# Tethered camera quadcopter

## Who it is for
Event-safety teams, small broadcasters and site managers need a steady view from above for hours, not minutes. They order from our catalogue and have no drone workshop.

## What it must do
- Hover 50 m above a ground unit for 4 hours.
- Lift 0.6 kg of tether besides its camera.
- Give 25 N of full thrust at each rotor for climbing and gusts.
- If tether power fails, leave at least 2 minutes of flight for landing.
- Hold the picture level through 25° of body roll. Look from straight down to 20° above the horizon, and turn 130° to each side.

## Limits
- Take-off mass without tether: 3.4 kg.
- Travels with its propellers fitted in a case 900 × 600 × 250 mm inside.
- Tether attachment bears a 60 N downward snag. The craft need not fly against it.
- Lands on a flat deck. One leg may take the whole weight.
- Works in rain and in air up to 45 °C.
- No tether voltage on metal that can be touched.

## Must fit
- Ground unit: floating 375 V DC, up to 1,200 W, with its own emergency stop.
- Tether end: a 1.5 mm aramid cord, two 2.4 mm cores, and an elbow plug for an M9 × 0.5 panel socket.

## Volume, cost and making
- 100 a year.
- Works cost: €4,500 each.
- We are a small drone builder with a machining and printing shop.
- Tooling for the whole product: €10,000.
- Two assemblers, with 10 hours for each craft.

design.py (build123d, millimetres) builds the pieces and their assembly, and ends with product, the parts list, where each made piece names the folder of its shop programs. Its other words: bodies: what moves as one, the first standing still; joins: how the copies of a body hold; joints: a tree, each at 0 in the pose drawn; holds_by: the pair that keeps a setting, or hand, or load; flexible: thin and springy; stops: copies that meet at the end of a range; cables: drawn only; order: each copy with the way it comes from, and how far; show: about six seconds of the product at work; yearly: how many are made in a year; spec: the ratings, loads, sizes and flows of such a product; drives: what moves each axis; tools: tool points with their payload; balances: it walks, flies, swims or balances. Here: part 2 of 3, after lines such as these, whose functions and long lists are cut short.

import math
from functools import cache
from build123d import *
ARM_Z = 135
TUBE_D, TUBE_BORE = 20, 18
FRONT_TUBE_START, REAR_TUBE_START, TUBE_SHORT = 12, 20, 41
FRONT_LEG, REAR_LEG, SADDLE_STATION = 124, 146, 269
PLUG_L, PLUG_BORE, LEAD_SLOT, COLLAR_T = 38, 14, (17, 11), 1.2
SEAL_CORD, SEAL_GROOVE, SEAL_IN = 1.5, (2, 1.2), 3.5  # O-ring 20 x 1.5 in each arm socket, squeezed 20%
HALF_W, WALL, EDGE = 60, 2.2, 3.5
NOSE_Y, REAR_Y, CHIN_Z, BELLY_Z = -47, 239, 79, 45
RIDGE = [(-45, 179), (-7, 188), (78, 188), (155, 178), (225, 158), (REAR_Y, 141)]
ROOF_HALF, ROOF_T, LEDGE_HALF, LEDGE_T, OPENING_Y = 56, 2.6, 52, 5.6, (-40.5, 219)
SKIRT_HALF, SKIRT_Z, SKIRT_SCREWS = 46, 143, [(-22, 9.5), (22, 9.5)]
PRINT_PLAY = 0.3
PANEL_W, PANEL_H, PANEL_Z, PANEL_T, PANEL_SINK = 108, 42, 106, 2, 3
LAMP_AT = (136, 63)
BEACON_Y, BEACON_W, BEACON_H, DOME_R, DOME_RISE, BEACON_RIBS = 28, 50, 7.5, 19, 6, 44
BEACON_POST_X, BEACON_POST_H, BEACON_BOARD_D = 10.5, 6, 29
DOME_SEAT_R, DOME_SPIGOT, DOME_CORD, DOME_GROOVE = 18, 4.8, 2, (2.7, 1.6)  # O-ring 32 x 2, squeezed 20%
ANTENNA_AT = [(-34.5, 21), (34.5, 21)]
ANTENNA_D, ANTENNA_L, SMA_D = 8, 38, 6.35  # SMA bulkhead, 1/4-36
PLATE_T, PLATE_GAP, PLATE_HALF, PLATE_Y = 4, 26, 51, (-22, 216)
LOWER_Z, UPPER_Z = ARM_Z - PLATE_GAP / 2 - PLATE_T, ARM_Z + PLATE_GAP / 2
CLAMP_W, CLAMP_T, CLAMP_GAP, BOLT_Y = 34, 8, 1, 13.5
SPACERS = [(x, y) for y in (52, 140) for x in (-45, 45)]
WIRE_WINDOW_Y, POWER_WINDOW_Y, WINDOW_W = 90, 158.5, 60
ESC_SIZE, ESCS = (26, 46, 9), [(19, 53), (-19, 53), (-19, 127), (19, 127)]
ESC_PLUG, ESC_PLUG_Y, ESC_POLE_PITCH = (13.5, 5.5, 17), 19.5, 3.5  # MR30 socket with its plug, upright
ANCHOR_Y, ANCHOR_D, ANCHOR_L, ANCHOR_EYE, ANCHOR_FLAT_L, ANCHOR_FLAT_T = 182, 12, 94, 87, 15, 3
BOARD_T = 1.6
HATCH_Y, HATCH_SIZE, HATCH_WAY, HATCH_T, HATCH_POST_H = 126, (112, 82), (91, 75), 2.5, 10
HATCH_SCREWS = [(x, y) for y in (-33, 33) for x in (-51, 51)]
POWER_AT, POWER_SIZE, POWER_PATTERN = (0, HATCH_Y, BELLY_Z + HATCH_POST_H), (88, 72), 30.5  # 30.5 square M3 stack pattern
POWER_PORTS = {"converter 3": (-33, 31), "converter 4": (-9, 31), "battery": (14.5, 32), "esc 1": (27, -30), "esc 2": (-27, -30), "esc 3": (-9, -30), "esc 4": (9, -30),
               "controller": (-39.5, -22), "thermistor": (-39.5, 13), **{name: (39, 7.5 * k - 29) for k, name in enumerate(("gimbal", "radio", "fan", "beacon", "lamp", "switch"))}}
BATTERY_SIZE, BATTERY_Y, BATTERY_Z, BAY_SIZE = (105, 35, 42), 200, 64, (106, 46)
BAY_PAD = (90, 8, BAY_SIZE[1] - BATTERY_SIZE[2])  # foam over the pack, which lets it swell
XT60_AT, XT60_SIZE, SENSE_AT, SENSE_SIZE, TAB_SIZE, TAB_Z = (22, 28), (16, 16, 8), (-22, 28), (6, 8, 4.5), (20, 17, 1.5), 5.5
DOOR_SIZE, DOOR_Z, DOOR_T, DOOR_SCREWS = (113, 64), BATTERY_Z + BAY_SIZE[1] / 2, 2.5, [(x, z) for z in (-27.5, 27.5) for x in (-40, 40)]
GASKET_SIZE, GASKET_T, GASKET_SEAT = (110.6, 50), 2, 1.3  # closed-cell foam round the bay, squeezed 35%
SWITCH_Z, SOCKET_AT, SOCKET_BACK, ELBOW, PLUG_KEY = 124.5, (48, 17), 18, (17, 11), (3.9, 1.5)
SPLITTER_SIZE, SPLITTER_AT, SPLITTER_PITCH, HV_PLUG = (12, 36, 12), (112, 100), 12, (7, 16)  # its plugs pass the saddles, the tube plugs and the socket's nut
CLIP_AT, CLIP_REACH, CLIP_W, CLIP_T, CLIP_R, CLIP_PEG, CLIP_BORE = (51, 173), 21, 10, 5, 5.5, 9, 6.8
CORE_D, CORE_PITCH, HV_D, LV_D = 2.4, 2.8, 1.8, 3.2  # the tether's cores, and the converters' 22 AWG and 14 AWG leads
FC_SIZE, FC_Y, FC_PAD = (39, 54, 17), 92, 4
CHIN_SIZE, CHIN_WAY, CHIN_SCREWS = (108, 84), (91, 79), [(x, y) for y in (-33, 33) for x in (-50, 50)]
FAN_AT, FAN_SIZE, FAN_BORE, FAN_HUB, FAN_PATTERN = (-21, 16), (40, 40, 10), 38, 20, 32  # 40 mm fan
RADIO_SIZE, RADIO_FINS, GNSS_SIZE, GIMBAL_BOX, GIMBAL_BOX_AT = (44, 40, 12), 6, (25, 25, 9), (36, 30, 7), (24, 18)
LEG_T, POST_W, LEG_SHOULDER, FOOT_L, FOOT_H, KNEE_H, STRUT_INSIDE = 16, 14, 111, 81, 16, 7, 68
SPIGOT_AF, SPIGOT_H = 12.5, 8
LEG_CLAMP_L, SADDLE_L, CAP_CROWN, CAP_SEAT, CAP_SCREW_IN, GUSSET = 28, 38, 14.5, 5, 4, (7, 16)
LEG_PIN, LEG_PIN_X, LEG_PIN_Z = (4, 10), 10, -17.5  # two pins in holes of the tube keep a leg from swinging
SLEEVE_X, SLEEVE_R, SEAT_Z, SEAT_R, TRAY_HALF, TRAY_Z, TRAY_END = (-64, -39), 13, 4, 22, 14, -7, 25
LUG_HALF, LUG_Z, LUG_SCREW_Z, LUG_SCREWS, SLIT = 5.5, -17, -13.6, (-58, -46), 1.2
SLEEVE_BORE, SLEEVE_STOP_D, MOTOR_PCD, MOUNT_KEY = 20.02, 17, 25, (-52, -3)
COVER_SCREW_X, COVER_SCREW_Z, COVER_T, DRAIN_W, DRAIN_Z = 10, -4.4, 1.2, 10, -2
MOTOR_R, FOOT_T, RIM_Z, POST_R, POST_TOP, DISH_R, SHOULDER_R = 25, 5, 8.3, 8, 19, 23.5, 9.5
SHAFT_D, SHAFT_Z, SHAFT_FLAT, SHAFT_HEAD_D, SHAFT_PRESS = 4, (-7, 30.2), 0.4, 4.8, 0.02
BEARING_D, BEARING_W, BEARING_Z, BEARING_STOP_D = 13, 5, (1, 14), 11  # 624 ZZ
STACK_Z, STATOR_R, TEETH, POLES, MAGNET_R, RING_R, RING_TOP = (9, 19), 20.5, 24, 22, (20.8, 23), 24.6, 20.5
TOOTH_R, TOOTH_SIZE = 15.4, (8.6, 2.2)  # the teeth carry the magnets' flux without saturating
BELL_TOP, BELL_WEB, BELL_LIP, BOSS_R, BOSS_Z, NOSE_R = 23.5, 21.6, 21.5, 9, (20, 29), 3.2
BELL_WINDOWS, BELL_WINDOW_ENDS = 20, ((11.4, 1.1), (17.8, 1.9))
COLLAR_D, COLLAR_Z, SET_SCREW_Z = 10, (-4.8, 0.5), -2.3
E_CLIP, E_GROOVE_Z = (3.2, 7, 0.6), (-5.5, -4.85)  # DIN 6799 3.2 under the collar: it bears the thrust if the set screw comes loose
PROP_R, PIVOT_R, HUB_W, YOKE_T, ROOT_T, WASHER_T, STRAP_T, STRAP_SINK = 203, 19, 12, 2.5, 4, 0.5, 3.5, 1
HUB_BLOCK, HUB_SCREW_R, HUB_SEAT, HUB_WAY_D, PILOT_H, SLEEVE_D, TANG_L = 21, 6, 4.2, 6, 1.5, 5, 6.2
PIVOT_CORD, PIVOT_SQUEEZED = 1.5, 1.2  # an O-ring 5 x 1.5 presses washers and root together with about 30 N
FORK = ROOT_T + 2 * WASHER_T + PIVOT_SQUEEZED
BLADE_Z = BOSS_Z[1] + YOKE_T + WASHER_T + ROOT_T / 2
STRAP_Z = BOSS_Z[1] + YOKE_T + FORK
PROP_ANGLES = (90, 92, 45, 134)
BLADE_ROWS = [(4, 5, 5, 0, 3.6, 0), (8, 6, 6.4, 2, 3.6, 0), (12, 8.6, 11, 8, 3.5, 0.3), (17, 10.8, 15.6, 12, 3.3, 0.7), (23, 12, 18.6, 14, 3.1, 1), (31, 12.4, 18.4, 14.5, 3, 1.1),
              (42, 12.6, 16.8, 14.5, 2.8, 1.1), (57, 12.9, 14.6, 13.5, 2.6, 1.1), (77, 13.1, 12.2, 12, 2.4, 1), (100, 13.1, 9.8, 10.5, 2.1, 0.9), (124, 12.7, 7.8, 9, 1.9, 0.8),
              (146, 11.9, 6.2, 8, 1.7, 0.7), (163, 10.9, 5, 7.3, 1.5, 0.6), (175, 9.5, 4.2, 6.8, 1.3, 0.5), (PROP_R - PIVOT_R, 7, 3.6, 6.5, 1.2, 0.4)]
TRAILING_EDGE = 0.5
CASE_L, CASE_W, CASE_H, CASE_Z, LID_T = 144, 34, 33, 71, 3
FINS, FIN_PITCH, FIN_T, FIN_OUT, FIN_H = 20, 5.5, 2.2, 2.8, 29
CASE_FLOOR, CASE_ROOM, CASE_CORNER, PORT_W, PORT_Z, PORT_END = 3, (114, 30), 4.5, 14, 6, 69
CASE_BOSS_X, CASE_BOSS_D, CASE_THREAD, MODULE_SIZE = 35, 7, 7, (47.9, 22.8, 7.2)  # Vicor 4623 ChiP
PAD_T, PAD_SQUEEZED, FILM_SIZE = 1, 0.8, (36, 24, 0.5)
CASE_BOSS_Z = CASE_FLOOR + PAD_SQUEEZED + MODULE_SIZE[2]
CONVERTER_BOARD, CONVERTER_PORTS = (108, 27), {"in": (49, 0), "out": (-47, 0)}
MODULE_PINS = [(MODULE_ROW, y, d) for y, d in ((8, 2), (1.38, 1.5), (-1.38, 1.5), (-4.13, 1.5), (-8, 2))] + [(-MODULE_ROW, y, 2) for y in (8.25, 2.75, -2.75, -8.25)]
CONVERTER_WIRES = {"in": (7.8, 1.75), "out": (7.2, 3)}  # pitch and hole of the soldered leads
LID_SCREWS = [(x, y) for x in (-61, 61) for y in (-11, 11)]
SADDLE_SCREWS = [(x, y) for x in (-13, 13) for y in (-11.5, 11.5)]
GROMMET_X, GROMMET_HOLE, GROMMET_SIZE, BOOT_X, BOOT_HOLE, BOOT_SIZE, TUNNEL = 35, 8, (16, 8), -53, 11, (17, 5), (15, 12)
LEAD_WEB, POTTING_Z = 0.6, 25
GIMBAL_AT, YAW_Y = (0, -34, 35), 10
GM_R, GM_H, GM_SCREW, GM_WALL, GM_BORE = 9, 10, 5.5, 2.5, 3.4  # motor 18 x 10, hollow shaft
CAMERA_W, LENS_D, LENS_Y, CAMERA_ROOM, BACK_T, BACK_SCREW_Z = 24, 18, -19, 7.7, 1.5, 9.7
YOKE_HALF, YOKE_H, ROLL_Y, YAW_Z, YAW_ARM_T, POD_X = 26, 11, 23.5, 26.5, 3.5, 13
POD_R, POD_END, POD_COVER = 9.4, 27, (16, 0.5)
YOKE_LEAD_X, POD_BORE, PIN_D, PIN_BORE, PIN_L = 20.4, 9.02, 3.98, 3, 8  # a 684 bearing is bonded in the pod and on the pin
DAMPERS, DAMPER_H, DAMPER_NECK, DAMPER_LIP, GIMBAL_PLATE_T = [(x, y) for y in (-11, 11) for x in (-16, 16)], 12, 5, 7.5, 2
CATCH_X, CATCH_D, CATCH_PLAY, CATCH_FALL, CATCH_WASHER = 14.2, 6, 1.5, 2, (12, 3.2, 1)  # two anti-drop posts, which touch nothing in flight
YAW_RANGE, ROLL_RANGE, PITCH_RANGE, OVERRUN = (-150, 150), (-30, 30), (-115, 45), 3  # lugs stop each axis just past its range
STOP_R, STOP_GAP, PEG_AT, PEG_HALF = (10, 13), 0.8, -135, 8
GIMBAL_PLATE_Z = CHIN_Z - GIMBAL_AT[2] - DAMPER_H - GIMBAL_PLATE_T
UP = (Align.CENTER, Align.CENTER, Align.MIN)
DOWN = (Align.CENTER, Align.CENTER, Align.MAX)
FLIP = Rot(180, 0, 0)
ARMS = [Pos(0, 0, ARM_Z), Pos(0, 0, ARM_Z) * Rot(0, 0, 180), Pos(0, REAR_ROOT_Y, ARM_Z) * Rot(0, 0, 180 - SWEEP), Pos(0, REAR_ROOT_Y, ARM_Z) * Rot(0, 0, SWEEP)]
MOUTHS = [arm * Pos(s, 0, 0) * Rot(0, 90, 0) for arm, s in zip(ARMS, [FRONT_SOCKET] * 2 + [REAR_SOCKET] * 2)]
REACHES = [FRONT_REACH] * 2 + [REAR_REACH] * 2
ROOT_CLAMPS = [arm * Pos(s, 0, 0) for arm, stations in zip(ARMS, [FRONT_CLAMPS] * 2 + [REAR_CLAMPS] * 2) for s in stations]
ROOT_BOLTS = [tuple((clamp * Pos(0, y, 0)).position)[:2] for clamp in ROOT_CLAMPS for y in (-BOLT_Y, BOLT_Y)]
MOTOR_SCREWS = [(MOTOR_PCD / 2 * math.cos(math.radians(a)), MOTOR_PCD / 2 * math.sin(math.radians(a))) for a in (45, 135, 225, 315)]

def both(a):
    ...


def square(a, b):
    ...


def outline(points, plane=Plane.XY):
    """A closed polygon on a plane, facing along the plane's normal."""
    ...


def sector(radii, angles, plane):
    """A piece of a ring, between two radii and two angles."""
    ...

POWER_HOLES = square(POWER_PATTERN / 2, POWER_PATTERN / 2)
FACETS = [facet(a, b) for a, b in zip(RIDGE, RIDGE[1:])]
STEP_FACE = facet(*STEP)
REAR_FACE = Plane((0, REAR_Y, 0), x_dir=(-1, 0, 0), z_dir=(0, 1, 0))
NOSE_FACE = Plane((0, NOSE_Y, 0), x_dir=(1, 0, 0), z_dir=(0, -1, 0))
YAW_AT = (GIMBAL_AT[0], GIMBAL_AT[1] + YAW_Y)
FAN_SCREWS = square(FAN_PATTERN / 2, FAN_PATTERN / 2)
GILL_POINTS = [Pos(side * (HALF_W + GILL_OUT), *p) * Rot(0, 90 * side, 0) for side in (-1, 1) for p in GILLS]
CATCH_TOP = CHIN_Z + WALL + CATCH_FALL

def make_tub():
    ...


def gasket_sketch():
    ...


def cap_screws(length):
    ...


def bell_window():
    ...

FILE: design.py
def make_bell():
    bore, lip = SHAFT_D / 2, STACK_Z[1] + 0.2
    section = [(bore, POST_TOP), (NOSE_R, POST_TOP), (NOSE_R, BOSS_Z[0]), (BOSS_R, BOSS_Z[0]), (BOSS_R, BELL_WEB), (BELL_LIP, BELL_WEB), (BELL_LIP, lip), (MAGNET_R[1] - 0.02, lip), (MAGNET_R[1] - 0.02, RING_TOP),
               (MOTOR_R, RING_TOP), (MOTOR_R, BELL_TOP - 1), (MOTOR_R - 1, BELL_TOP), (BOSS_R, BELL_TOP), (BOSS_R, BOSS_Z[1] - 0.3), (BOSS_R - 0.3, BOSS_Z[1]), (bore, BOSS_Z[1])]
    window = bell_window()
    with BuildPart() as bell:
        revolve(outline(section, Plane.XZ), Axis.Z)
        with BuildSketch(Plane.XY.offset(BELL_WEB)):
            with PolarLocations(0, BELL_WINDOWS):
                add(window)
        extrude(amount=BELL_TOP - BELL_WEB, mode=Mode.SUBTRACT)
        with Locations(*both(HUB_SCREW_R)):
            Cylinder(1.5, BOSS_Z[1], align=UP, mode=Mode.SUBTRACT)
    return bell.part


def make_shaft():
    with BuildPart() as shaft:
        with Locations((0, 0, SHAFT_Z[0])):
            Cylinder(SHAFT_D / 2 - 0.005, SHAFT_Z[1] - SHAFT_Z[0], align=UP)
        with Locations((0, 0, BOSS_Z[1])):  # the head takes the thrust and centres the hub
            Cylinder((SHAFT_D + SHAFT_PRESS) / 2, BOSS_Z[1] - BOSS_Z[0], align=DOWN)
            Cylinder(SHAFT_HEAD_D / 2, SHAFT_Z[1] - BOSS_Z[1], align=UP)
        chamfer([shaft.edges().sort_by(Axis.Z)[k] for k in (0, -1)], 0.3)
        with Locations((SHAFT_D / 2 - SHAFT_FLAT, 0, SET_SCREW_Z)):
            Box(2, 6, 3.4, align=(Align.MIN, Align.CENTER, Align.CENTER), mode=Mode.SUBTRACT)
        with BuildSketch(Plane.XY.offset(E_GROOVE_Z[0])):
            Circle(SHAFT_D)
            Circle(E_CLIP[0] / 2, mode=Mode.SUBTRACT)
        extrude(amount=E_GROOVE_Z[1] - E_GROOVE_Z[0], mode=Mode.SUBTRACT)
    return shaft.part


def make_collar():
    bore, rim = SHAFT_D / 2 + 0.01, COLLAR_D / 2
    section = [(bore, COLLAR_Z[0]), (rim - 0.3, COLLAR_Z[0]), (rim, COLLAR_Z[0] + 0.3), (rim, COLLAR_Z[1]), (NOSE_R, COLLAR_Z[1]), (NOSE_R, BEARING_Z[0]), (bore, BEARING_Z[0])]
    with BuildPart() as collar:
        revolve(outline(section, Plane.XZ), Axis.Z)
        with Locations(Pos(0, 0, SET_SCREW_Z) * Rot(0, 90, 0)):
            Cylinder(1.25, COLLAR_D, align=UP, mode=Mode.SUBTRACT)
    return collar.part


def make_bearing_spacer():
    return ring(2 * NOSE_R, SHAFT_D + 0.1, BEARING_Z[1] - BEARING_Z[0] - BEARING_W)


def make_stator():
    with BuildPart() as stator:
        with BuildSketch(Plane.XY.offset(STACK_Z[0])):
            Circle(11.5)
            with PolarLocations(TOOTH_R, TEETH):
                Rectangle(*TOOTH_SIZE)
            with PolarLocations(STATOR_R - 0.6, TEETH):
                Rectangle(1, 4)
            Circle(POST_R + 0.02, mode=Mode.SUBTRACT)
        extrude(amount=STACK_Z[1] - STACK_Z[0])
    return stator.part


def make_winding():
    with BuildPart() as winding:
        with BuildSketch(Plane.XY.offset(STACK_Z[0] - 2)):
            with PolarLocations(0, TEETH):
                Polygon((11.6, -1.3), (19.3, -2.2), (19.3, 2.2), (11.6, 1.3), align=None)
        extrude(amount=STACK_Z[1] - STACK_Z[0] + 4)
        with BuildSketch(Plane.XY.offset(STACK_Z[0])):
            with PolarLocations(TOOTH_R, TEETH):
                Rectangle(*TOOTH_SIZE)
        extrude(amount=STACK_Z[1] - STACK_Z[0], mode=Mode.SUBTRACT)
        revolve(outline([(15, STACK_Z[0] - 3), (18, STACK_Z[0] - 3), (18, STACK_Z[0] - 1.5), (15, STACK_Z[0] - 1.5)], Plane.XZ), Axis.Z)
    return winding.part


def make_magnet_ring():
    with BuildPart() as ring:
        revolve(outline([(MAGNET_R[1], STACK_Z[0]), (RING_R, STACK_Z[0]), (RING_R, RING_TOP), (MAGNET_R[1], RING_TOP)], Plane.XZ), Axis.Z)
        with BuildSketch(Plane.XY.offset(STACK_Z[0])):
            with PolarLocations(MAGNET_R[0], POLES):
                Rectangle(MAGNET_R[1] - MAGNET_R[0] + 0.3, 4.8, align=(Align.MIN, Align.CENTER))
        extrude(amount=STACK_Z[1] - STACK_Z[0])
        with Locations((0, 0, RING_TOP)), PolarLocations(RING_R, POLES):
            Box(1.2, 3.5, 2, align=DOWN, mode=Mode.SUBTRACT)
    return ring.part


# ---------------------------------------------------------------- propeller


def make_hub_yoke():
    with BuildPart() as yoke:
        with BuildSketch():
            SlotCenterToCenter(2 * PIVOT_R, HUB_W)
        extrude(amount=YOKE_T)
        Box(HUB_BLOCK, HUB_W, YOKE_T + FORK, align=UP)
        with Locations(*both(PIVOT_R)):
            Cylinder(1.55, YOKE_T, align=UP, mode=Mode.SUBTRACT)
        with Locations(*both(HUB_SCREW_R)):
            Cylinder(1.7, HUB_SEAT, align=UP, mode=Mode.SUBTRACT)
            with Locations((0, 0, HUB_SEAT)):
                Cylinder(HUB_WAY_D / 2, FORK, align=UP, mode=Mode.SUBTRACT)
        Cylinder(1.5, YOKE_T + FORK, align=UP, mode=Mode.SUBTRACT)
        Cylinder(SHAFT_HEAD_D / 2 + 0.025, PILOT_H, align=UP, mode=Mode.SUBTRACT)
    return yoke.part


def make_hub_strap():
    with BuildPart() as strap:
        with BuildSketch():
            SlotCenterToCenter(2 * PIVOT_R, HUB_W)
            with Locations((0, 0), *both(PIVOT_R)):
                Circle(1.55, mode=Mode.SUBTRACT)
            with Locations(*both(HUB_SCREW_R)):  # the hub screws pass, so that a propeller goes on and off whole
                Circle(HUB_WAY_D / 2, mode=Mode.SUBTRACT)
        extrude(amount=STRAP_T)
        with BuildSketch(Plane.XY.offset(STRAP_T)):
            SlotCenterToCenter(2 * PIVOT_R, HUB_W - 4.5)
        extrude(amount=-STRAP_SINK, mode=Mode.SUBTRACT)
    return strap.part


def blade_rows(count=31):
    """Rows at even steps, on curves that pass through the given ones and never overshoot them."""
    rates = [[(v - u) / (b[0] - a[0]) for u, v in zip(a, b)] for a, b in zip(BLADE_ROWS, BLADE_ROWS[1:])]
    slopes = [rates[0], *([2 * p * q / (p + q) if p * q > 0 else 0 for p, q in zip(a, b)] for a, b in zip(rates, rates[1:])), rates[-1]]
    rows = []
    for i in range(count):
        s = BLADE_ROWS[0][0] + (BLADE_ROWS[-1][0] - BLADE_ROWS[0][0]) * i / (count - 1)
        k = sum(row[0] < s for row in BLADE_ROWS[1:-1])
        h = BLADE_ROWS[k + 1][0] - BLADE_ROWS[k][0]
        t = (s - BLADE_ROWS[k][0]) / h
        rows.append([(1 + 2 * t) * (1 - t) ** 2 * a + t * (1 - t) ** 2 * h * p + t * t * (3 - 2 * t) * b + t * t * (t - 1) * h * q for a, b, p, q in zip(BLADE_ROWS[k], BLADE_ROWS[k + 1], slopes[k], slopes[k + 1])])
    return rows


def blade_section(row, hand):
    """An aerofoil's points from the trailing edge over the back and round the nose, and its mean line. Hand 1 turns clockwise."""
    s, ahead, behind, angle, thick, camber = row
    chord, slope = ahead + behind, math.tan(math.radians(angle))

    def point(u, side):
        half = thick * 1.3 * math.sqrt(u) * (1 - u) * (1 + 0.25 * u) / 1.085 + TRAILING_EDGE / 2 * u
        y = chord * u - ahead
        return Vector(s, hand * y, -slope * y + camber * (4 * u * (1 - u) - 0.7) + side * half)

    spots = [(1 - math.cos(math.pi * k / 8)) / 2 for k in range(9)]
    return [point(u, 1) for u in spots[:0:-1]] + [point(u, -1) for u in spots], [point(u, 0) for u in spots]


def aerofoil(hand):
    wires = []
    for row in blade_rows():
        p, steps = blade_section(row, hand)[0], list(range(9))
        nose = Vector(0, 0, -(p[7] - p[9]).length / 2)
        back = Edge.make_spline(p[:9], [(p[1] - p[0]) / 2, nose], parameters=steps, scale=False)
        face = Edge.make_spline(p[8:], [nose, (p[-1] - p[-2]) / 2], parameters=steps, scale=False)
        wires.append(Wire([back, face, Edge.make_line(p[-1], p[0])]))
    return Solid.make_loft(wires)


@cache
def make_blade():
    with BuildPart() as blade:
        with BuildSketch():
            Circle(HUB_W / 2)
            Rectangle(TANG_L, HUB_W, align=(Align.MIN, Align.CENTER))
        extrude(amount=ROOT_T / 2, both=True)
        add(aerofoil(1))
        Cylinder(SLEEVE_D / 2 + 0.1, ROOT_T, mode=Mode.SUBTRACT)
    return blade.part


@cache
def make_counter_blade():  # rotors 2 and 4 must turn the other way, so they take the mirrored blade
    original = make_blade()
    with BuildPart() as blade:
        add(original)
        mirror(about=Plane.XZ, mode=Mode.REPLACE)
    return blade.part


def make_pivot_sleeve():
    return ring(SLEEVE_D, 3.1, FORK)


def make_pivot_washer():
    return ring(11, SLEEVE_D + 0.2, WASHER_T)


# ---------------------------------------------------------------- converter


def case_room():
    with BuildSketch(Plane.XY.offset(CASE_FLOOR)) as room:
        RectangleRounded(*CASE_ROOM, CASE_CORNER)
        with Locations((PORT_END, 0)):
            RectangleRounded(24, PORT_W, CASE_CORNER, align=(Align.MAX, Align.CENTER))
    return room.sketch


def make_converter_case():
    with BuildPart() as case:
        with BuildSketch():
            SlotOverall(CASE_L, CASE_W)
        extrude(amount=CASE_H)
        with GridLocations(FIN_PITCH, 1, FINS, 1):
            Box(FIN_T, CASE_W + 2 * FIN_OUT, FIN_H, align=UP)
        extrude(case_room(), CASE_H, mode=Mode.SUBTRACT)
        with Locations((-CASE_L / 2, 0, PORT_Z)):
            Box(40, PORT_W, CASE_H, align=UP, mode=Mode.SUBTRACT)
        with Locations(*both(CASE_BOSS_X)):
            Cylinder(CASE_BOSS_D / 2, CASE_BOSS_Z, align=UP)
            with Locations((0, 0, CASE_BOSS_Z)):
                Cylinder(1.5, CASE_THREAD, align=DOWN, mode=Mode.SUBTRACT)
        with Locations((0, 0, CASE_H)), Locations(*LID_SCREWS):
            Cylinder(1.25, CASE_THREAD, align=DOWN, mode=Mode.SUBTRACT)
    return case.part


def make_converter_lid():
    with BuildPart() as lid:
        with BuildSketch():
            SlotOverall(CASE_L, CASE_W)
            with Locations(*LID_SCREWS, *SADDLE_SCREWS):
                Circle(1.5, mode=Mode.SUBTRACT)
            for x, hole in ((GROMMET_X, GROMMET_HOLE), (BOOT_X, BOOT_HOLE)):
                with Locations((x, 0)):
                    Circle(hole / 2, mode=Mode.SUBTRACT)
        extrude(amount=LID_T)
    return lid.part


def make_lead_plug():
    """Closes the case's end under the output leads: it dams the potting, and drains what water gets on to it."""
    with BuildPart() as plug:
        with BuildSketch(Plane.XY.offset(PORT_Z)):
            SlotOverall(CASE_L - 2, CASE_W - 2)
            with Locations((-CASE_ROOM[0] / 2, 0)):
                Rectangle(CASE_W, PORT_W - PRINT_PLAY, align=(Align.MAX, Align.CENTER), mode=Mode.INTERSECT)
        extrude(amount=CASE_H - PORT_Z)
        with Locations((-CASE_ROOM[0] / 2, 0, POTTING_Z)):
            Box(16, PORT_W - 3.5, CASE_H, align=(Align.CENTER, Align.CENTER, Align.MIN), mode=Mode.SUBTRACT)
            Box(CASE_W, 4, 2, align=(Align.MAX, Align.CENTER, Align.MIN), mode=Mode.SUBTRACT)
    return plug.part


def make_potting():
    """Silicone, poured over the board and the roots of its leads."""
    with BuildPart() as potting:
        extrude(case_room(), POTTING_Z - CASE_FLOOR)
        with Locations((0, 0, CASE_FLOOR)):
            Box(*MODULE_SIZE[:2], CASE_BOSS_Z - CASE_FLOOR, align=UP, mode=Mode.SUBTRACT)
        with Locations((0, 0, CASE_BOSS_Z)):
            Box(*CONVERTER_BOARD, BOARD_T, align=UP, mode=Mode.SUBTRACT)
        with Locations(*both(CASE_BOSS_X)):
            Cylinder(CASE_BOSS_D / 2, CASE_BOSS_Z + 2 * BOARD_T, align=UP, mode=Mode.SUBTRACT)
    return potting.part


def make_saddle():
    foot = CASE_Z + CASE_H + LID_T - ARM_Z
    with BuildPart() as saddle:
        with Locations((0, 0, foot)):
            Box(SADDLE_L, CLAMP_W, -foot - CLAMP_GAP / 2, align=UP)
        extrude(outline([(-SADDLE_L / 2, foot), (-SADDLE_L / 2 - GUSSET[0], foot), (-SADDLE_L / 2, foot + GUSSET[1])], Plane.XZ), CLAMP_W / 2 - 3, both=True)
        Cylinder(TUBE_D / 2, SADDLE_L, rotation=(0, 90, 0), mode=Mode.SUBTRACT)
        with BuildSketch(Plane.YZ):
            with Locations((0, foot)):
                RectangleRounded(TUNNEL[0], 2 * TUNNEL[1], 3)
        extrude(amount=SADDLE_L, both=True, mode=Mode.SUBTRACT)
        # a collar lines the tube's slot, so that the leads never touch the carbon's edge
        with BuildSketch(Plane.XY.offset(foot + TUNNEL[1])):
            SlotOverall(*[size - 2 * PRINT_PLAY for size in LEAD_SLOT])
        extrude(amount=-foot - TUNNEL[1] - TUBE_BORE / 2 + 2)
        with BuildSketch():
            SlotOverall(*[size - 2 * (PRINT_PLAY + COLLAR_T) for size in LEAD_SLOT])
        extrude(amount=foot, mode=Mode.SUBTRACT)
        with Locations(*cap_screws(SADDLE_L)):
            Cylinder(1.75, 7.5, align=DOWN, mode=Mode.SUBTRACT)
        with Locations((0, 0, foot)), Locations(*SADDLE_SCREWS):
            Cylinder(1.75, 6.5, align=UP, mode=Mode.SUBTRACT)
    return saddle.part


def make_board(size, screws, leads=()):
    with BuildPart() as board:
        with BuildSketch():
            RectangleRounded(*size, 3)
            with Locations(*screws):
                Circle(1.6, mode=Mode.SUBTRACT)
            for x, y, d in leads:
                with Locations((x, y)):
                    Circle(d / 2, mode=Mode.SUBTRACT)
        extrude(amount=BOARD_T)
    return board.part


def make_power_board():
    (x, y), (pitch, d) = POWER_PORTS["battery"], CONVERTER_WIRES["out"]
    return make_board(POWER_SIZE, POWER_HOLES, [(x + side * pitch / 2, y, d) for side in (-1, 1)])


def make_converter_board():
    wires = [(CONVERTER_PORTS[end][0], side * pitch / 2, d) for end, (pitch, d) in CONVERTER_WIRES.items() for side in (-1, 1)]
    return make_board(CONVERTER_BOARD, both(CASE_BOSS_X), MODULE_PINS + wires)


def make_beacon_board():
    with BuildPart() as board:
        Cylinder(BEACON_BOARD_D / 2, BOARD_T, align=UP)
        with Locations(*both(BEACON_POST_X)):
            Hole(1.35)
    return board.part


# ---------------------------------------------------------------- gimbal


def yaw_lug(towards, z):
    """One of the two lugs that stop the yaw."""
    half = (180 - YAW_RANGE[1] - OVERRUN) / 2
    return sector(STOP_R, (towards - half, towards + half), Plane.XY.offset(z))


def make_gimbal_base():
    top, catch = YAW_Z + GM_H, CATCH_TOP - GIMBAL_AT[2]
    with BuildPart() as base:
        with BuildSketch(Plane.XY.offset(GIMBAL_PLATE_Z)):
            RectangleRounded(2 * CATCH_X + CATCH_D + 1, 2 * STOP_R[1] + 1, 3)
            with Locations(*DAMPERS):
                Circle(6)
                Circle(DAMPER_NECK / 2, mode=Mode.SUBTRACT)
        extrude(amount=GIMBAL_PLATE_T)
        with Locations((0, 0, GIMBAL_PLATE_Z)):
            Cylinder(GM_R + 2.4, top + GM_WALL - GIMBAL_PLATE_Z, align=UP)
            with Locations(*both(CATCH_X)):
                Cylinder(CATCH_D / 2, catch - GIMBAL_PLATE_Z, align=UP)
            Cylinder(GM_R + 0.5, top - GIMBAL_PLATE_Z, align=UP, mode=Mode.SUBTRACT)
        with Locations((0, 0, catch)), Locations(*both(CATCH_X)):
            Cylinder(1.15, 10, align=DOWN, mode=Mode.SUBTRACT)
        extrude(yaw_lug(-90, GIMBAL_PLATE_Z), YAW_Z + STOP_GAP - GIMBAL_PLATE_Z)
        Hole(GM_BORE / 2 + 0.3)
        with Locations(*both(GM_SCREW), (0, GM_SCREW)):
            Hole(1.2)
    return base.part


def make_yaw_arm():
    back, under, roll = ROLL_Y + GM_H, YAW_Z - YAW_ARM_T, math.radians(ROLL_RANGE[1] + OVERRUN)
    shelf = -(YOKE_H / 2 + (GM_R - 1) * math.sin(roll)) / math.cos(roll)  # the roll yoke stops on its edges
    with BuildPart() as arm:
        with BuildSketch(Plane.YZ) as side:
            Polygon((YAW_Y, under), (back - 4, under), (back, under - 4), (back, 0), (back + YAW_ARM_T, 0), (back + YAW_ARM_T, YAW_Z), (YAW_Y, YAW_Z), align=None)
            fillet(side.vertices().sort_by_distance((back + YAW_ARM_T, YAW_Z))[0], 7)
            Polygon((back, 0), (back, shelf), (ROLL_Y - GM_WALL, shelf), (ROLL_Y - GM_WALL, shelf - 2), (back + YAW_ARM_T, shelf - 3), (back + YAW_ARM_T, 0), align=None)
        extrude(amount=GM_R - 1, both=True)
        extrude(Pos(0, YAW_Y) * yaw_lug(90, YAW_Z), GIMBAL_PLATE_Z - STOP_GAP - YAW_Z)
        with Locations((0, YAW_Y, YAW_Z)):
            Cylinder(GM_R, YAW_ARM_T, align=DOWN)
        with Locations(Pos(0, back, 0) * Rot(-90, 0, 0)):
            Cylinder(GM_R + 1.8, YAW_ARM_T, align=UP)
            Cylinder(GM_R + 1.8, 3, align=DOWN)
            Cylinder(GM_R + 0.2, 3, align=DOWN, mode=Mode.SUBTRACT)
        with Locations(Pos(0, YAW_Y, YAW_Z - GM_WALL) * FLIP, Pos(0, back + GM_WALL, 0) * Rot(-90, 0, 0)):
            Cylinder(GM_BORE / 2 + 0.3, 8, mode=Mode.SUBTRACT)
            with Locations(*both(GM_SCREW)):
                Cylinder(1.2, 8, mode=Mode.SUBTRACT)
                Cylinder(2.2, 3, align=UP, mode=Mode.SUBTRACT)
        for z, radius in ((16, 2.4), (GM_SCREW, 1.2)):  # ways of the leads
            with Locations((0, back, z)):
                Cylinder(radius, 8, rotation=(90, 0, 0), mode=Mode.SUBTRACT)
    return arm.part


def make_roll_yoke():
    motor_x = CAMERA_W / 2 + GM_H
    with BuildPart() as yoke:
        with BuildSketch():
            RectangleRounded(2 * YOKE_HALF, 2 * ROLL_Y, 14)
            RectangleRounded(2 * motor_x, 2 * (ROLL_Y - GM_WALL), 10, mode=Mode.SUBTRACT)
            Rectangle(4 * YOKE_HALF, 2 * ROLL_Y, align=(Align.CENTER, Align.MAX), mode=Mode.SUBTRACT)
        extrude(amount=YOKE_H / 2, both=True)
        with Locations(Pos(0, ROLL_Y, 0) * Rot(-90, 0, 0)):
            Cylinder(GM_R, GM_WALL, align=DOWN)
        for side, inner in ((1, motor_x), (-1, POD_X)):
            with Locations(Pos(side * POD_END, 0, 0) * Rot(0, 90 * side, 0)):
                Cylinder(POD_R, POD_END - inner, align=DOWN)
                Cylinder(POD_COVER[0] / 2 + PRINT_PLAY, POD_COVER[1], align=DOWN, mode=Mode.SUBTRACT)
        for end, side in zip(PITCH_RANGE, (1, -1)):  # lugs for the camera shell's peg
            face = PEG_AT - end + side * (PEG_HALF + OVERRUN)
            extrude(sector((POD_R - 1, STOP_R[1]), (face, face + side * 2 * PEG_HALF), Plane.YZ.offset(-POD_X)), -3)
        with Locations(Rot(0, 90, 0)):
            Cylinder(POD_BORE / 2, POD_END, align=DOWN, mode=Mode.SUBTRACT)
        with Locations(Pos(-YOKE_LEAD_X, 0, 0) * Rot(-90, 0, 0)):
            Cylinder(GM_BORE / 2, 10, align=UP, mode=Mode.SUBTRACT)
        with Locations(Pos(0, ROLL_Y, 0) * Rot(-90, 0, 90), Pos(motor_x + GM_WALL, 0, 0) * Rot(0, 90, 0)):
            Cylinder(GM_BORE / 2 + 0.3, 6, mode=Mode.SUBTRACT)
            with Locations(*both(GM_SCREW)):
                Cylinder(1.2, 6, mode=Mode.SUBTRACT)
                Cylinder(2.2, 3, align=UP, mode=Mode.SUBTRACT)
    return yoke.part


def make_camera_shell():
    half = CAMERA_W / 2
    with BuildPart() as shell:
        with BuildSketch(Plane.XZ.offset(BACK_T - half)):
            RectangleRounded(CAMERA_W, CAMERA_W, 3.5)
        extrude(amount=CAMERA_W - BACK_T)
        chamfer(shell.faces().sort_by(Axis.Y)[0].edges(), 1.5)
        with Locations(Pos(0, LENS_Y, 0) * Rot(-90, 0, 0)):
            Cylinder(LENS_D / 2, 8, align=UP)
            Cylinder(7.1, 12, align=UP, mode=Mode.SUBTRACT)
            Cone(8, 7, 1, align=UP, mode=Mode.SUBTRACT)
        extrude(sector(STOP_R, (PEG_AT - PEG_HALF, PEG_AT + PEG_HALF), Plane.YZ.offset(2 - half)), -5.5)  # the peg that stops the pitch
        with Locations((0.25, 2 - half, 0)):
            Box(CAMERA_W - GM_WALL - 3, CAMERA_W, 2 * CAMERA_ROOM, align=(Align.CENTER, Align.MIN, Align.CENTER), mode=Mode.SUBTRACT)
        with Locations(Rot(0, 90, 0)):
            Cylinder(GM_BORE / 2 + 0.3, half, align=UP, mode=Mode.SUBTRACT)
            Cylinder(PIN_D / 2 + 0.06, half, align=DOWN, mode=Mode.SUBTRACT)
            with Locations((0, -GM_SCREW), (0, GM_SCREW)):
                Cylinder(1.2, half, align=UP, mode=Mode.SUBTRACT)
                Cylinder(2.1, half, align=DOWN, mode=Mode.SUBTRACT)
        with Locations(*[Pos(0, half, z) * Rot(-90, 0, 0) for z in (-BACK_SCREW_Z, BACK_SCREW_Z)]):
            Cylinder(0.85, 8, align=DOWN, mode=Mode.SUBTRACT)
    return shell.part


def make_pitch_pin():
    bore, r = PIN_BORE / 2, PIN_D / 2
    return turned([(bore, 0), (r - 0.2, 0), (r, 0.2), (r, PIN_L - 0.2), (r - 0.2, PIN_L), (bore, PIN_L)])


def make_camera_back():
    with BuildPart() as back:
        with BuildSketch():
            RectangleRounded(CAMERA_W, CAMERA_W, 3.5)
            with Locations((0, -BACK_SCREW_Z), (0, BACK_SCREW_Z)):
                Circle(1.2, mode=Mode.SUBTRACT)
        extrude(amount=BACK_T)
    return back.part


# ---------------------------------------------------------------- bought parts


def ring(outside, bore, height):
    with BuildPart() as part:
        Cylinder(outside / 2, height, align=UP)
        Hole(bore / 2)
    return part.part


def turned(section):
    with BuildPart() as part:
        revolve(outline(section, Plane.XZ), Axis.Z)
    return part.part


def o_ring(bore, cord):
    with BuildPart() as part:
        Torus((bore + cord) / 2, cord / 2)
    return part.part


def block(size, corner=1.5):
    with BuildPart() as part:
        with BuildSketch():
            RectangleRounded(size[0], size[1], corner)
        extrude(amount=size[2])
    return part.part


HEADS = {"ISO4762": {2: (3.8, 2, 1.5), 2.5: (4.5, 2.5, 2), 3: (5.5, 3, 2.5)}, "ISO7380": {2.5: (4.7, 1.4, 1.5), 3: (5.7, 1.65, 2), 4: (7.6, 2.2, 2.5), 5: (9.5, 2.75, 3)},
         "ISO7045": {2: (4, 1.6, 1.3)}, "TAPPING": {2.2: (4.2, 1.8, 1.4), 2.9: (5.5, 2.4, 1.8)}}


def make_screw(name):
    kind, size = name.split()
    d, length = map(float, size.lstrip("M").split("x"))
    across, high, key = HEADS[kind][d]
    crown = [(across / 2, high - 0.25), (across / 2 - 0.25, high)] if kind == "ISO4762" else [(across / 2, high * 0.2), (across * 0.42, high * 0.65), (across * 0.27, high)]
    tip = [(0.2, -length), (d / 2, 1.8 - length)] if kind == "TAPPING" else [(d * 0.38, -length), (d / 2, d * 0.12 - length)]
    with BuildPart() as screw:
        revolve(outline([(0, -length), *tip, (d / 2, 0), (across / 2, 0), *crown, (0, high)], Plane.XZ), Axis.Z)
        with BuildSketch(Plane.XY.offset(high)):
            RegularPolygon(key / 2, 6, major_radius=False)
        extrude(amount=-high * 0.55, mode=Mode.SUBTRACT)
    return screw.part


def make_insert(d, length):
    return turned([(d / 2, -length), (d / 2 + 0.5, -length), (d / 2 + 0.5, 0), (d / 2, 0)])


def make_nut(d, flats, high, collar=0):
    with BuildPart() as nut:
        with BuildSketch():
            RegularPolygon(flats / 2, 6, major_radius=False)
        extrude(amount=high)
        if collar:
            Cylinder(flats / 2 - 0.15, high + collar, align=UP)
        Hole(d / 2)
    return nut.part


def make_pin(d, length):
    return turned([(0, 0), (0.4 * d, 0), (d / 2, d / 10), (d / 2, length - d / 10), (0.4 * d, length), (0, length)])


def make_e_clip():
    groove, outside, thick = E_CLIP
    with BuildPart() as clip:
        with BuildSketch():
            Circle(outside / 2)
            Circle(groove / 2, mode=Mode.SUBTRACT)
            Rectangle(outside, 0.85 * groove, align=(Align.MIN, Align.CENTER), mode=Mode.SUBTRACT)
        extrude(amount=thick)
    return clip.part


def make_spacer():
    with BuildPart() as spacer:
        with BuildSketch():
            RegularPolygon(2.75, 6, major_radius=False)
        extrude(amount=PLATE_GAP)
        Cylinder(1.5, 8, align=DOWN)
        with Locations((0, 0, PLATE_GAP)):
            Cylinder(1.5, 9, align=DOWN, mode=Mode.SUBTRACT)
    return spacer.part


def make_battery():
    with BuildPart() as battery:
        add(block(BATTERY_SIZE, 3))
        with Locations((XT60_AT[0], -BATTERY_SIZE[1] / 2, XT60_AT[1])):  # XT60 socket with its plug
            Box(*XT60_SIZE, align=(Align.CENTER, Align.MAX, Align.CENTER))
        with Locations((SENSE_AT[0], -BATTERY_SIZE[1] / 2, SENSE_AT[1])):  # the thermistor's socket with its plug
            Box(*SENSE_SIZE, align=(Align.CENTER, Align.MAX, Align.CENTER))
        with Locations((0, BATTERY_SIZE[1] / 2, TAB_Z)):  # pull tab with a bead
            Box(*TAB_SIZE, align=(Align.CENTER, Align.MIN, Align.CENTER))
            with Locations((0, TAB_SIZE[1] - TAB_SIZE[2], 0)):
                Cylinder(TAB_SIZE[2], TAB_SIZE[0], rotation=(0, 90, 0))
    return battery.part

def make_door_gasket():
    with BuildPart() as gasket:
        extrude(gasket_sketch(), GASKET_T)
    return gasket.part


def make_tether_socket():
    with BuildPart() as socket:
        revolve(outline([(0, -SOCKET_BACK), (3, -SOCKET_BACK), (4, -12), (4, -9), (4.5, -9), (4.5, 0), (5.5, 0), (5.5, 1.5), (3.2, 1.5), (3.2, -6), (0, -6)], Plane.XZ), Axis.Z)
        with Locations((0, 0, 1.5)):
            Box(*PLUG_KEY, 5, align=(Align.MIN, Align.CENTER, Align.MAX), mode=Mode.SUBTRACT)
    return socket.part


def make_tether_plug():
    with BuildPart() as plug:
        revolve(outline([(0, -6), (3.2, -6), (3.2, 1.5), (4.75, 1.5), (4.75, 15), (3.75, 16), (0, 16)], Plane.XZ), Axis.Z)
        with Locations((0, 0, 1.5)):
            Box(*PLUG_KEY, 4.5, align=(Align.MIN, Align.CENTER, Align.MAX))
        with Locations(Pos(0, 0, ELBOW[1]) * Rot(0, 90, 0)):  # elbow with its cable grip
            Cone(4.2, 3.4, ELBOW[0], align=UP)
    return plug.part


def make_splitter():
    with BuildPart() as splitter:
        add(block(SPLITTER_SIZE))
        with GridLocations(1, SPLITTER_PITCH, 1, 3):  # the plugs in their sockets, where a finger reaches them through the belly hatch
            Cylinder(HV_PLUG[0] / 2, HV_PLUG[1], align=DOWN)
    return splitter.part


def make_fan():
    with BuildPart() as fan:
        add(block(FAN_SIZE, 3))
        Cylinder(FAN_BORE / 2, FAN_SIZE[2], align=UP, mode=Mode.SUBTRACT)
        with Locations((0, 0, FAN_SIZE[2])):
            Cylinder(FAN_HUB / 2, FAN_SIZE[2] - 1, align=DOWN)
            with PolarLocations(FAN_SIZE[0] / 4, 4):
                Box(FAN_SIZE[0] / 2, 2, 1.5, align=DOWN)
        with Locations((0, 0, 4.2)), PolarLocations(FAN_HUB / 2 - 1, 7):
            Box((FAN_BORE - FAN_HUB) / 2, 9, 0.8, rotation=(35, 0, 0), align=(Align.MIN, Align.CENTER, Align.CENTER))
        with Locations(*FAN_SCREWS):
            Cylinder(1.7, FAN_SIZE[2], align=UP, mode=Mode.SUBTRACT)
    return fan.part


def make_radio():
    with BuildPart() as radio:
        with Locations((0, 0, RADIO_FINS)):
            add(block(RADIO_SIZE, 3))
        with GridLocations(3.2, 1, 8, 1):
            Box(1, RADIO_SIZE[1], RADIO_FINS, align=UP)
        with Locations(*FAN_SCREWS):
            Cylinder(3, RADIO_FINS, align=UP)
            Cylinder(1.5, 9, align=UP, mode=Mode.SUBTRACT)
    return radio.part


def make_esc():
    width, length, high = ESC_SIZE
    with BuildPart() as esc:
        Box(width, length, high - 2.5, align=UP)
        with GridLocations(3.4, 1, 7, 1):
            Box(1.2, length - 14, high, align=UP)
        with Locations((0, ESC_PLUG_Y)):
            Box(*ESC_PLUG, align=UP)
    return esc.part


def make_cable_tie():
    with BuildPart() as tie:
        with BuildSketch(Plane.XZ):
            with Locations((0, (ESC_SIZE[2] - PLATE_T) / 2)):
                RectangleRounded(ESC_SIZE[0] + 2, ESC_SIZE[2] + PLATE_T + 2, 1)
                Rectangle(ESC_SIZE[0], ESC_SIZE[2] + PLATE_T, mode=Mode.SUBTRACT)
        extrude(amount=1.25, both=True)
        with Locations((0, 0, ESC_SIZE[2])):
            Box(4.5, 4.5, 3.5, align=UP)
    return tie.part


def make_grommet():
    r = GROMMET_HOLE / 2
    return turned([(2.5, -1.2), (r, -1.2), (r + 0.7, 0), (r, 0), (r, LID_T), (r + 1.5, LID_T), (r + 1.5, LID_T + 1.5), (r - 0.5, LID_T + 3), (2.5, LID_T + 3)])


def pair(d):
    """The middles of two leads that pass a boot side by side."""
    return [(0, side * (d + LEAD_WEB) / 2) for side in (-1, 1)]


def make_boot(hole, size, d):
    """Seals the lid round a pair of leads and grips them; it is drawn as they stretch it."""
    r, (across, high) = hole / 2, size
    with BuildPart() as boot:
        revolve(outline([(0, -1.2), (r, -1.2), (r + 0.7, 0), (r, 0), (r, LID_T), (across / 2, LID_T), (across / 2, LID_T + 0.6 * high), (r + 1, LID_T + high), (0, LID_T + high)], Plane.XZ), Axis.Z)
        with Locations(*pair(d)):
            Hole(d / 2)
    return boot.part


def make_clip_sleeve():
    with BuildPart() as sleeve:
        Cylinder(CLIP_BORE / 2 + 0.3, CLIP_W)
        with Locations(*both(CORE_PITCH / 2)):
            Hole(CORE_D / 2)
    return sleeve.part


def make_lamp():
    with BuildPart() as lamp:
        Cylinder(2.5, 8.6, align=UP)
        fillet(lamp.edges().sort_by(Axis.Z)[-1], 2.35)
        Cylinder(2.9, 1, align=UP)
        Box(3, 0.5, 4, align=DOWN)
    return lamp.part


def make_switch():
    with BuildPart() as switch:
        with Locations((0, 0, -WALL)):
            Box(13, 8, 10, align=DOWN)
            Cylinder(3, 7, align=UP)
            Cone(1.2, 1.6, 16, align=UP)
        with Locations((0, 0, 7)):  # the lever is pulled out to unlock it
            Cone(2, 2.6, 7, align=UP)
    return switch.part


def make_antenna():
    with BuildPart() as antenna:
        r = ANTENNA_D / 2
        revolve(outline([(SMA_D / 2, 0), (r + 0.3, 0), (r + 0.3, 8), (r - 0.3, 8.5), (r - 0.3, 9.5), (r, 10), (r - 0.4, ANTENNA_L), (0, ANTENNA_L), (0, 6.5), (SMA_D / 2, 6.5)], Plane.XZ), Axis.Z)
        fillet(antenna.edges().group_by(Axis.Z)[-1], 2.5)
    return antenna.part


def make_gimbal_stator():
    with BuildPart() as stator:
        revolve(outline([(2.53, 0), (GM_R, 0), (GM_R, 3.5), (7, 3.5), (7, 6.2), (3.5, 6.2), (3.5, 6.5), (2.53, 6.5)], Plane.XZ), Axis.Z)
        with Locations(*both(GM_SCREW)):
            Cylinder(1, 3.3, align=UP, mode=Mode.SUBTRACT)
    return stator.part


def make_gimbal_rotor():
    with BuildPart() as rotor:
        revolve(outline([(GM_BORE / 2, 0.3), (2.5, 0.3), (2.5, 6.5), (7.3, 6.5), (7.3, 3.8), (GM_R, 3.8), (GM_R, GM_H), (GM_BORE / 2, GM_H)], Plane.XZ), Axis.Z)
        with Locations((0, 0, GM_H)), Locations(*both(GM_SCREW)):
            Cylinder(1, 3.3, align=DOWN, mode=Mode.SUBTRACT)
    return rotor.part


def make_camera():
    with BuildPart() as camera:
        with Locations((0, 2 - CAMERA_W / 2, 0)):
            Box(15, 12, 15, align=(Align.CENTER, Align.MIN, Align.CENTER))
        with Locations(Pos(0, LENS_Y + 1.5, 0) * Rot(-90, 0, 0)):
            Cylinder(7, 9, align=UP)
            with Locations((0, 0, 9.7)):
                Sphere(11, arc_size1=-90, arc_size2=-60, align=None)
    return camera.part


def make_damper():
    low, top = -GIMBAL_PLATE_T, DAMPER_H + WALL
    with BuildPart() as damper:
        with BuildSketch(Plane.XZ):
            with BuildLine():
                neck, lip = DAMPER_NECK / 2, DAMPER_LIP / 2
                Polyline((3.6, 0), (neck, 0), (neck, low), (lip, low), (2.2, low - 1.5), (1.2, low - 1.5), (1.2, top + 1.5), (2.2, top + 1.5), (lip, top), (neck, top), (neck, DAMPER_H), (3.6, DAMPER_H))
                ThreePointArc((3.6, DAMPER_H), (5.8, DAMPER_H / 2), (3.6, 0))
            make_face()
        revolve(axis=Axis.Z)
    return damper.part


# ---------------------------------------------------------------- where each copy stands


def at(frames, *offsets):
    """Each offset in each frame; an offset is a point or a Location."""
    return [frame * (o if isinstance(o, Location) else Pos(*o)) for frame in frames for o in offsets]


def level(points, z, turn=Rot(0, 0, 0)):
    return [Pos(*p, z) * turn for p in points]


TIPS = [arm * Pos(reach, 0, 0) for arm, reach in zip(ARMS, REACHES)]
MOTORS = at(TIPS, (0, 0, SEAT_Z))
ROTORS = [Pos(motor.position) * Rot(0, 0, angle) for motor, angle in zip(MOTORS, PROP_ANGLES)]
PIVOTS = at(ROTORS, *[Rot(0, 0, a) * Pos(PIVOT_R, 0, BLADE_Z) for a in (0, 180)])
FORKS = at(PIVOTS, (0, 0, -ROOT_T / 2 - WASHER_T))
LEG_CLAMPS = [arm * Pos(s, 0, 0) for arm, s in zip(ARMS, [FRONT_LEG] * 2 + [REAR_LEG] * 2)]
LEGS = [Pos(clamp.position.X, clamp.position.Y, 0) * Rot(0, 0, 0 if clamp.position.X > 0 else 180) for clamp in LEG_CLAMPS]
SADDLES = at(ARMS[2:], (SADDLE_STATION, 0, 0))
CASES = at(SADDLES, (0, 0, CASE_Z - ARM_Z))
TUBE_STARTS = [FRONT_TUBE_START] * 2 + [REAR_TUBE_START] * 2
BEACON = [Pos(0, BEACON_Y, RIDGE[1][1])]
ANTENNAS = at([FACETS[3].location], *ANTENNA_AT)
DOOR = [REAR_FACE.location * Pos(0, DOOR_Z, 0)]
SOCKET = [STEP_FACE.location * Pos(*SOCKET_AT)]
SWITCH = [REAR_FACE.location * Pos(0, SWITCH_Z, 0)]
HATCH, POWER = [Pos(0, HATCH_Y, BELLY_Z)], [Pos(*POWER_AT)]
FAN, SPLITTER = [Pos(*FAN_AT, CHIN_Z + WALL)], [Pos(HALF_W - WALL - SPLITTER_SIZE[0] / 2, *SPLITTER_AT)]
CLIP_EYE = (CLIP_AT[0] + CLIP_REACH, CLIP_AT[1], BELLY_Z - CLIP_R)
CONTROLLERS = [Pos(x, y, LOWER_Z + PLATE_T) * Rot(0, 0, 0 if y > WIRE_WINDOW_Y else 180) for x, y in ESCS]
TO_MOUNT_KEY = Rot(math.degrees(math.asin(2 * MOUNT_KEY[1] / (TUBE_BORE - 2))), 0, 0) * Rot(0, 0, 180)
GIMBAL = [Pos(*GIMBAL_AT)]
GIMBAL_MOTORS = at(GIMBAL, Pos(0, YAW_Y, YAW_Z + GM_H) * FLIP, Pos(0, ROLL_Y + GM_H, 0) * Rot(90, 0, 0), Pos(CAMERA_W / 2 + GM_H, 0, 0) * Rot(0, -90, 0))
GIMBAL_ROTORS = [motor * Rot(0, 0, clock) for motor, clock in zip(GIMBAL_MOTORS, (0, 90, 90))]
CAMERA_BACK = at(GIMBAL, Pos(0, CAMERA_W / 2 - BACK_T, 0) * Rot(-90, 0, 0))
IDLE_BEARING = at(GIMBAL, Pos(-POD_X, 0, 0) * Rot(0, -90, 0))
DECK = UPPER_Z + PLATE_T
GNSS = FACETS[0].location * Pos(0, 25, -ROOF_T) * FLIP

PLACES = {
    "Tub": [Pos(0, 0, 0)], "Upper hull": [Pos(0, 0, 0)], "Roof": [Pos(0, 0, 0)],
    "Nose panel": [NOSE_FACE.location * Pos(0, PANEL_Z, -PANEL_SINK - PANEL_T)],
    "Flank insert": GILL_POINTS, "Flank screw": GILL_POINTS, "Arm seal": at(MOUTHS, (0, 0, -SEAL_IN)),
    "Roof insert": at([FACETS[4].location], *level(SKIRT_SCREWS, -ROOF_T)), "Roof screw": at([FACETS[4].location], *SKIRT_SCREWS),
    "Battery door": DOOR, "Door insert": at(DOOR, *DOOR_SCREWS), "Door screw": at(DOOR, *level(DOOR_SCREWS, DOOR_T)), "Battery pad": at(DOOR, Pos(0, 3) * FLIP),
    "Door gasket": at(DOOR, (0, 0, GASKET_SEAT - GASKET_T)),
    "Battery": [Pos(0, BATTERY_Y + BATTERY_SIZE[1] / 2, BATTERY_Z)], "Bay pad": [Pos(0, BATTERY_Y + BATTERY_SIZE[1] - BAY_PAD[1] / 2 - 0.5, BATTERY_Z + BATTERY_SIZE[2])],
    "Beacon base": BEACON, "Dome": at(BEACON, (0, 0, BEACON_H)), "Dome ring": at(BEACON, (0, 0, BEACON_H - DOME_SPIGOT / 2)), "Beacon board": at(BEACON, (0, 0, BEACON_POST_H)),
    "Beacon insert": at(BEACON, *both(BEACON_POST_X)), "Beacon screw": at(BEACON, *level(both(BEACON_POST_X), BEACON_POST_H + BOARD_T)),
    "Antenna socket": ANTENNAS, "Antenna nut": ANTENNAS, "Antenna": at(ANTENNAS, (0, 0, 1.8)),
    "Amber lamp": [Pos(HALF_W - WALL - 1, *LAMP_AT) * Rot(0, 90, 0)],
    "Master switch": SWITCH, "Switch nut": SWITCH,
    "Tether socket": SOCKET, "Tether plug": SOCKET, "Socket nut": at(SOCKET, Pos(0, 0, -WALL) * FLIP),
    "Tether clip": [Pos(*CLIP_AT, BELLY_Z)], "Clip insert": level([CLIP_AT], BELLY_Z, FLIP), "Clip screw": level([CLIP_AT], BELLY_Z - CLIP_T, FLIP),
    "Clip sleeve": [Pos(*CLIP_EYE) * Rot(90, 0, 0)], "Tether splitter": SPLITTER,
    "Tether anchor": [Pos(0, ANCHOR_Y, LOWER_Z) * Rot(0, 0, 90)], "Anchor screw": [Pos(0, ANCHOR_Y, LOWER_Z + PLATE_T)],
    "Eye grommet": [Pos(-ANCHOR_FLAT_T / 2, ANCHOR_Y, LOWER_Z - ANCHOR_EYE) * Rot(0, 90, 0)],
    "Belly hatch": HATCH, "Hatch insert": at(HATCH, *level(HATCH_SCREWS, 0, FLIP)), "Hatch screw": at(HATCH, *level(HATCH_SCREWS, -HATCH_T, FLIP)),
    "Power board": POWER, "Board insert": at(POWER, *POWER_HOLES), "Board screw": at(POWER, *level(POWER_HOLES, BOARD_T)),
    "Lower plate": [Pos(0, 0, LOWER_Z)], "Upper plate": [Pos(0, 0, UPPER_Z)],
    "Frame insert": level(SPACERS, LOWER_Z), "Spacer": level(SPACERS, LOWER_Z + PLATE_T), "Spacer screw": level(SPACERS, DECK),
    "Root cradle": at(ROOT_CLAMPS, FLIP), "Root clamp": ROOT_CLAMPS, "Root bolt": level(ROOT_BOLTS, LOWER_Z, FLIP), "Root nut": level(ROOT_BOLTS, DECK),
    "Root key": at(ROOT_CLAMPS[::2], (0, 0, -PLATE_GAP / 2)), "Motor controller": CONTROLLERS, "Cable tie": CONTROLLERS,
    "Flight controller": [Pos(0, FC_Y, DECK + FC_PAD)], "Damping pad": at([Pos(0, FC_Y, DECK)], *square(13, 20)),
    "Chin hatch": [Pos(0, 0, CHIN_Z)], "Chin insert": level(CHIN_SCREWS, CHIN_Z + WALL, FLIP), "Chin screw": level(CHIN_SCREWS, CHIN_Z, FLIP),
    "Fan": FAN, "Radio": at(FAN, (0, 0, FAN_SIZE[2])), "Radio screw": at(FAN, *level(FAN_SCREWS, -WALL, FLIP)),
    "Satellite receiver": [GNSS], "Gimbal controller": [Pos(*GIMBAL_BOX_AT, CHIN_Z + WALL)],
    "Front tube": at(ARMS[:2], (FRONT_TUBE_START, 0, 0)), "Rear tube": at(ARMS[2:], (REAR_TUBE_START, 0, 0)),
    "Tube plug": [arm * end for arm, start, reach in zip(ARMS, TUBE_STARTS, REACHES) for end in (Pos(start, 0, 0), Pos(reach - TUBE_SHORT, 0, 0) * TO_MOUNT_KEY)],
    "Leg": LEGS, "Leg clamp": LEG_CLAMPS, "Leg cap": LEG_CLAMPS, "Leg pin": at(LEG_CLAMPS, *level(both(LEG_PIN_X), LEG_PIN_Z)),
    "Leg insert": at(LEGS, (0, 0, LEG_SHOULDER + SPIGOT_H)), "Leg screw": at(LEGS, (0, 0, LEG_SHOULDER + SPIGOT_H + 3)),
    "Leg clamp insert": at(LEG_CLAMPS, *level(cap_screws(LEG_CLAMP_L), -CLAMP_GAP / 2)), "Leg cap screw": at(LEG_CLAMPS, *level(cap_screws(LEG_CLAMP_L), CAP_SEAT)),
    "Motor mount": TIPS, "Mount screw": at(TIPS, *[Pos(x, LUG_HALF - 1, LUG_SCREW_Z) * Rot(-90, 0, 0) for x in LUG_SCREWS]), "Motor screw": at(TIPS, *level(MOTOR_SCREWS, 0, FLIP)),
    "Mount key": at(TIPS, (*MOUNT_KEY, LUG_Z)), "Tray cover": TIPS,
    "Cover screw": at(TIPS, *[Pos(x, y, COVER_SCREW_Z) * Rot(-math.copysign(90, y), 0, 0) for x, y in square(COVER_SCREW_X, TRAY_HALF)]),
    "Motor base": MOTORS, "Stator": MOTORS, "Winding": MOTORS,
    "Bearing outer ring": at(MOTORS, *[(0, 0, z) for z in BEARING_Z]), "Bearing inner ring": at(ROTORS, *[(0, 0, z) for z in BEARING_Z]),
    "Bearing spacer": at(ROTORS, (0, 0, BEARING_Z[0] + BEARING_W)), "Bell": ROTORS, "Magnet ring": ROTORS, "Shaft": ROTORS, "Collar": ROTORS,
    "Set screw": at(ROTORS, Pos(SHAFT_D / 2 - SHAFT_FLAT + 3, 0, SET_SCREW_Z) * Rot(0, 90, 0)), "Shaft clip": at(ROTORS, (0, 0, E_GROOVE_Z[1] - E_CLIP[2])),
    "Hub yoke": at(ROTORS, (0, 0, BOSS_Z[1])), "Hub screw": at(ROTORS, *level(both(HUB_SCREW_R), BOSS_Z[1] + HUB_SEAT)),
    "Hub strap": at(ROTORS, (0, 0, STRAP_Z)), "Strap screw": at(ROTORS, (0, 0, STRAP_Z + STRAP_T - STRAP_SINK)),
    "Blade": PIVOTS[0:2] + PIVOTS[4:6], "Counter blade": PIVOTS[2:4] + PIVOTS[6:8],
    "Pivot sleeve": FORKS, "Pivot washer": at(FORKS, (0, 0, 0), (0, 0, WASHER_T + ROOT_T)), "Pivot ring": at(FORKS, (0, 0, FORK - PIVOT_SQUEEZED / 2)),
    "Pivot screw": at(FORKS, (0, 0, FORK + STRAP_T - STRAP_SINK)), "Pivot nut": at(FORKS, Pos(0, 0, -YOKE_T) * FLIP),
    "Saddle": SADDLES, "Saddle cap": SADDLES,
    "Saddle insert": at(SADDLES, *level(cap_screws(SADDLE_L), -CLAMP_GAP / 2)), "Saddle cap screw": at(SADDLES, *level(cap_screws(SADDLE_L), CAP_SEAT)),
    "Hanger insert": at(CASES, *level(SADDLE_SCREWS, CASE_H + LID_T, FLIP)), "Hanger screw": at(CASES, *level(SADDLE_SCREWS, CASE_H, FLIP)),
    "Converter case": CASES, "Lead plug": CASES, "Converter lid": at(CASES, (0, 0, CASE_H)), "Lid screw": at(CASES, *level(LID_SCREWS, CASE_H + LID_T)),
    "Grommet": at(CASES, (GROMMET_X, 0, CASE_H)), "Lead boot": at(CASES, (BOOT_X, 0, CASE_H)), "Potting": CASES,
    "Thermal pad": at(CASES, (0, 0, CASE_FLOOR)), "Converter module": at(CASES, (0, 0, CASE_FLOOR + PAD_SQUEEZED)),
    "Insulating film": at(CASES, *[Pos(CASE_BOSS_X - 1, side * CASE_ROOM[1] / 2, CASE_H / 2) * Rot(90 * side, 0, 0) for side in (-1, 1)]),
    "Converter board": at(CASES, (0, 0, CASE_BOSS_Z)), "Converter screw": at(CASES, *level(both(CASE_BOSS_X), CASE_BOSS_Z + BOARD_T)),
    "Damper": at([Pos(*YAW_AT, CHIN_Z - DAMPER_H)], *DAMPERS), "Gimbal base": at(GIMBAL, (0, YAW_Y, 0)),
    "Catch washer": at([Pos(*YAW_AT, CATCH_TOP)], *both(CATCH_X)), "Catch screw": at([Pos(*YAW_AT, CATCH_TOP + CATCH_WASHER[2])], *both(CATCH_X)),
    "Yaw arm": GIMBAL, "Roll yoke": GIMBAL, "Camera shell": GIMBAL, "Camera": GIMBAL, "Camera back": CAMERA_BACK,
    "Inertial sensor": at(GIMBAL, Pos(0, 14 - CAMERA_W / 2, 0) * Rot(-90, 0, 0)),
    "Back screw": at(CAMERA_BACK, (0, -BACK_SCREW_Z, BACK_T), (0, BACK_SCREW_Z, BACK_T)),
    "Gimbal stator": GIMBAL_MOTORS, "Gimbal rotor": GIMBAL_ROTORS,
    "Gimbal stator screw": at(GIMBAL_MOTORS, *level(both(GM_SCREW), -GM_WALL, FLIP)), "Gimbal rotor screw": at(GIMBAL_ROTORS, *level(both(GM_SCREW), GM_H + GM_WALL)),
    "Pitch outer ring": IDLE_BEARING, "Pitch inner ring": IDLE_BEARING, "Pitch pin": at(GIMBAL, Pos(3 - CAMERA_W / 2, 0, 0) * Rot(0, -90, 0)),
    "Pin liner": at(GIMBAL, Pos(3.5 - CAMERA_W / 2, 0, 0) * Rot(0, -90, 0)),
    "Pod cover": at(GIMBAL, *[Rot(0, 90 * side, 0) * Pos(0, 0, POD_END - POD_COVER[1]) for side in (-1, 1)]),
}
SCREWS = {
    "Roof screw": "ISO7380 M3x8", "Door screw": "ISO7380 M3x8", "Hatch screw": "ISO7380 M3x8", "Clip screw": "ISO7380 M3x10", "Beacon screw": "ISO7380 M2.5x12", "Anchor screw": "ISO7380 M5x12",
    "Board screw": "ISO7380 M3x6", "Spacer screw": "ISO7380 M3x10", "Leg screw": "ISO7380 M4x10", "Leg cap screw": "ISO4762 M2.5x10",
    "Mount screw": "ISO4762 M2.5x10", "Motor screw": "ISO7380 M3x8", "Hub screw": "ISO4762 M3x10", "Strap screw": "ISO7380 M3x8", "Pivot screw": "ISO7380 M3x16",
    "Saddle cap screw": "ISO4762 M2.5x10", "Hanger screw": "ISO7380 M2.5x8", "Lid screw": "ISO7380 M2.5x8",
    "Flank screw": "ISO7380 M3x6", "Chin screw": "ISO7380 M3x8", "Radio screw": "ISO7380 M3x20", "Cover screw": "TAPPING 2.2x6.5", "Catch screw": "TAPPING 2.9x9.5",
    "Back screw": "TAPPING 2.2x6.5", "Gimbal stator screw": "ISO7045 M2x5", "Gimbal rotor screw": "ISO7045 M2x5",
}
INSERTS = {"Roof insert": (3, 4), "Door insert": (3, 4), "Hatch insert": (3, 4), "Clip insert": (3, 4), "Board insert": (3, 4), "Frame insert": (3, 4), "Beacon insert": (2.5, 4),
           "Flank insert": (3, 4), "Chin insert": (3, 4), "Leg insert": (4, 6), "Leg clamp insert": (2.5, 4), "Saddle insert": (2.5, 4), "Hanger insert": (2.5, 4)}


def copies(name, shape=None):
    shape = shape or (make_screw(SCREWS[name]) if name in SCREWS else make_insert(*INSERTS[name]))
    return [place * shape for place in PLACES[name]]


if __name__ == "__main__":
    assembly = Compound(children=[
        *copies("Tub", make_tub()),  # Tub
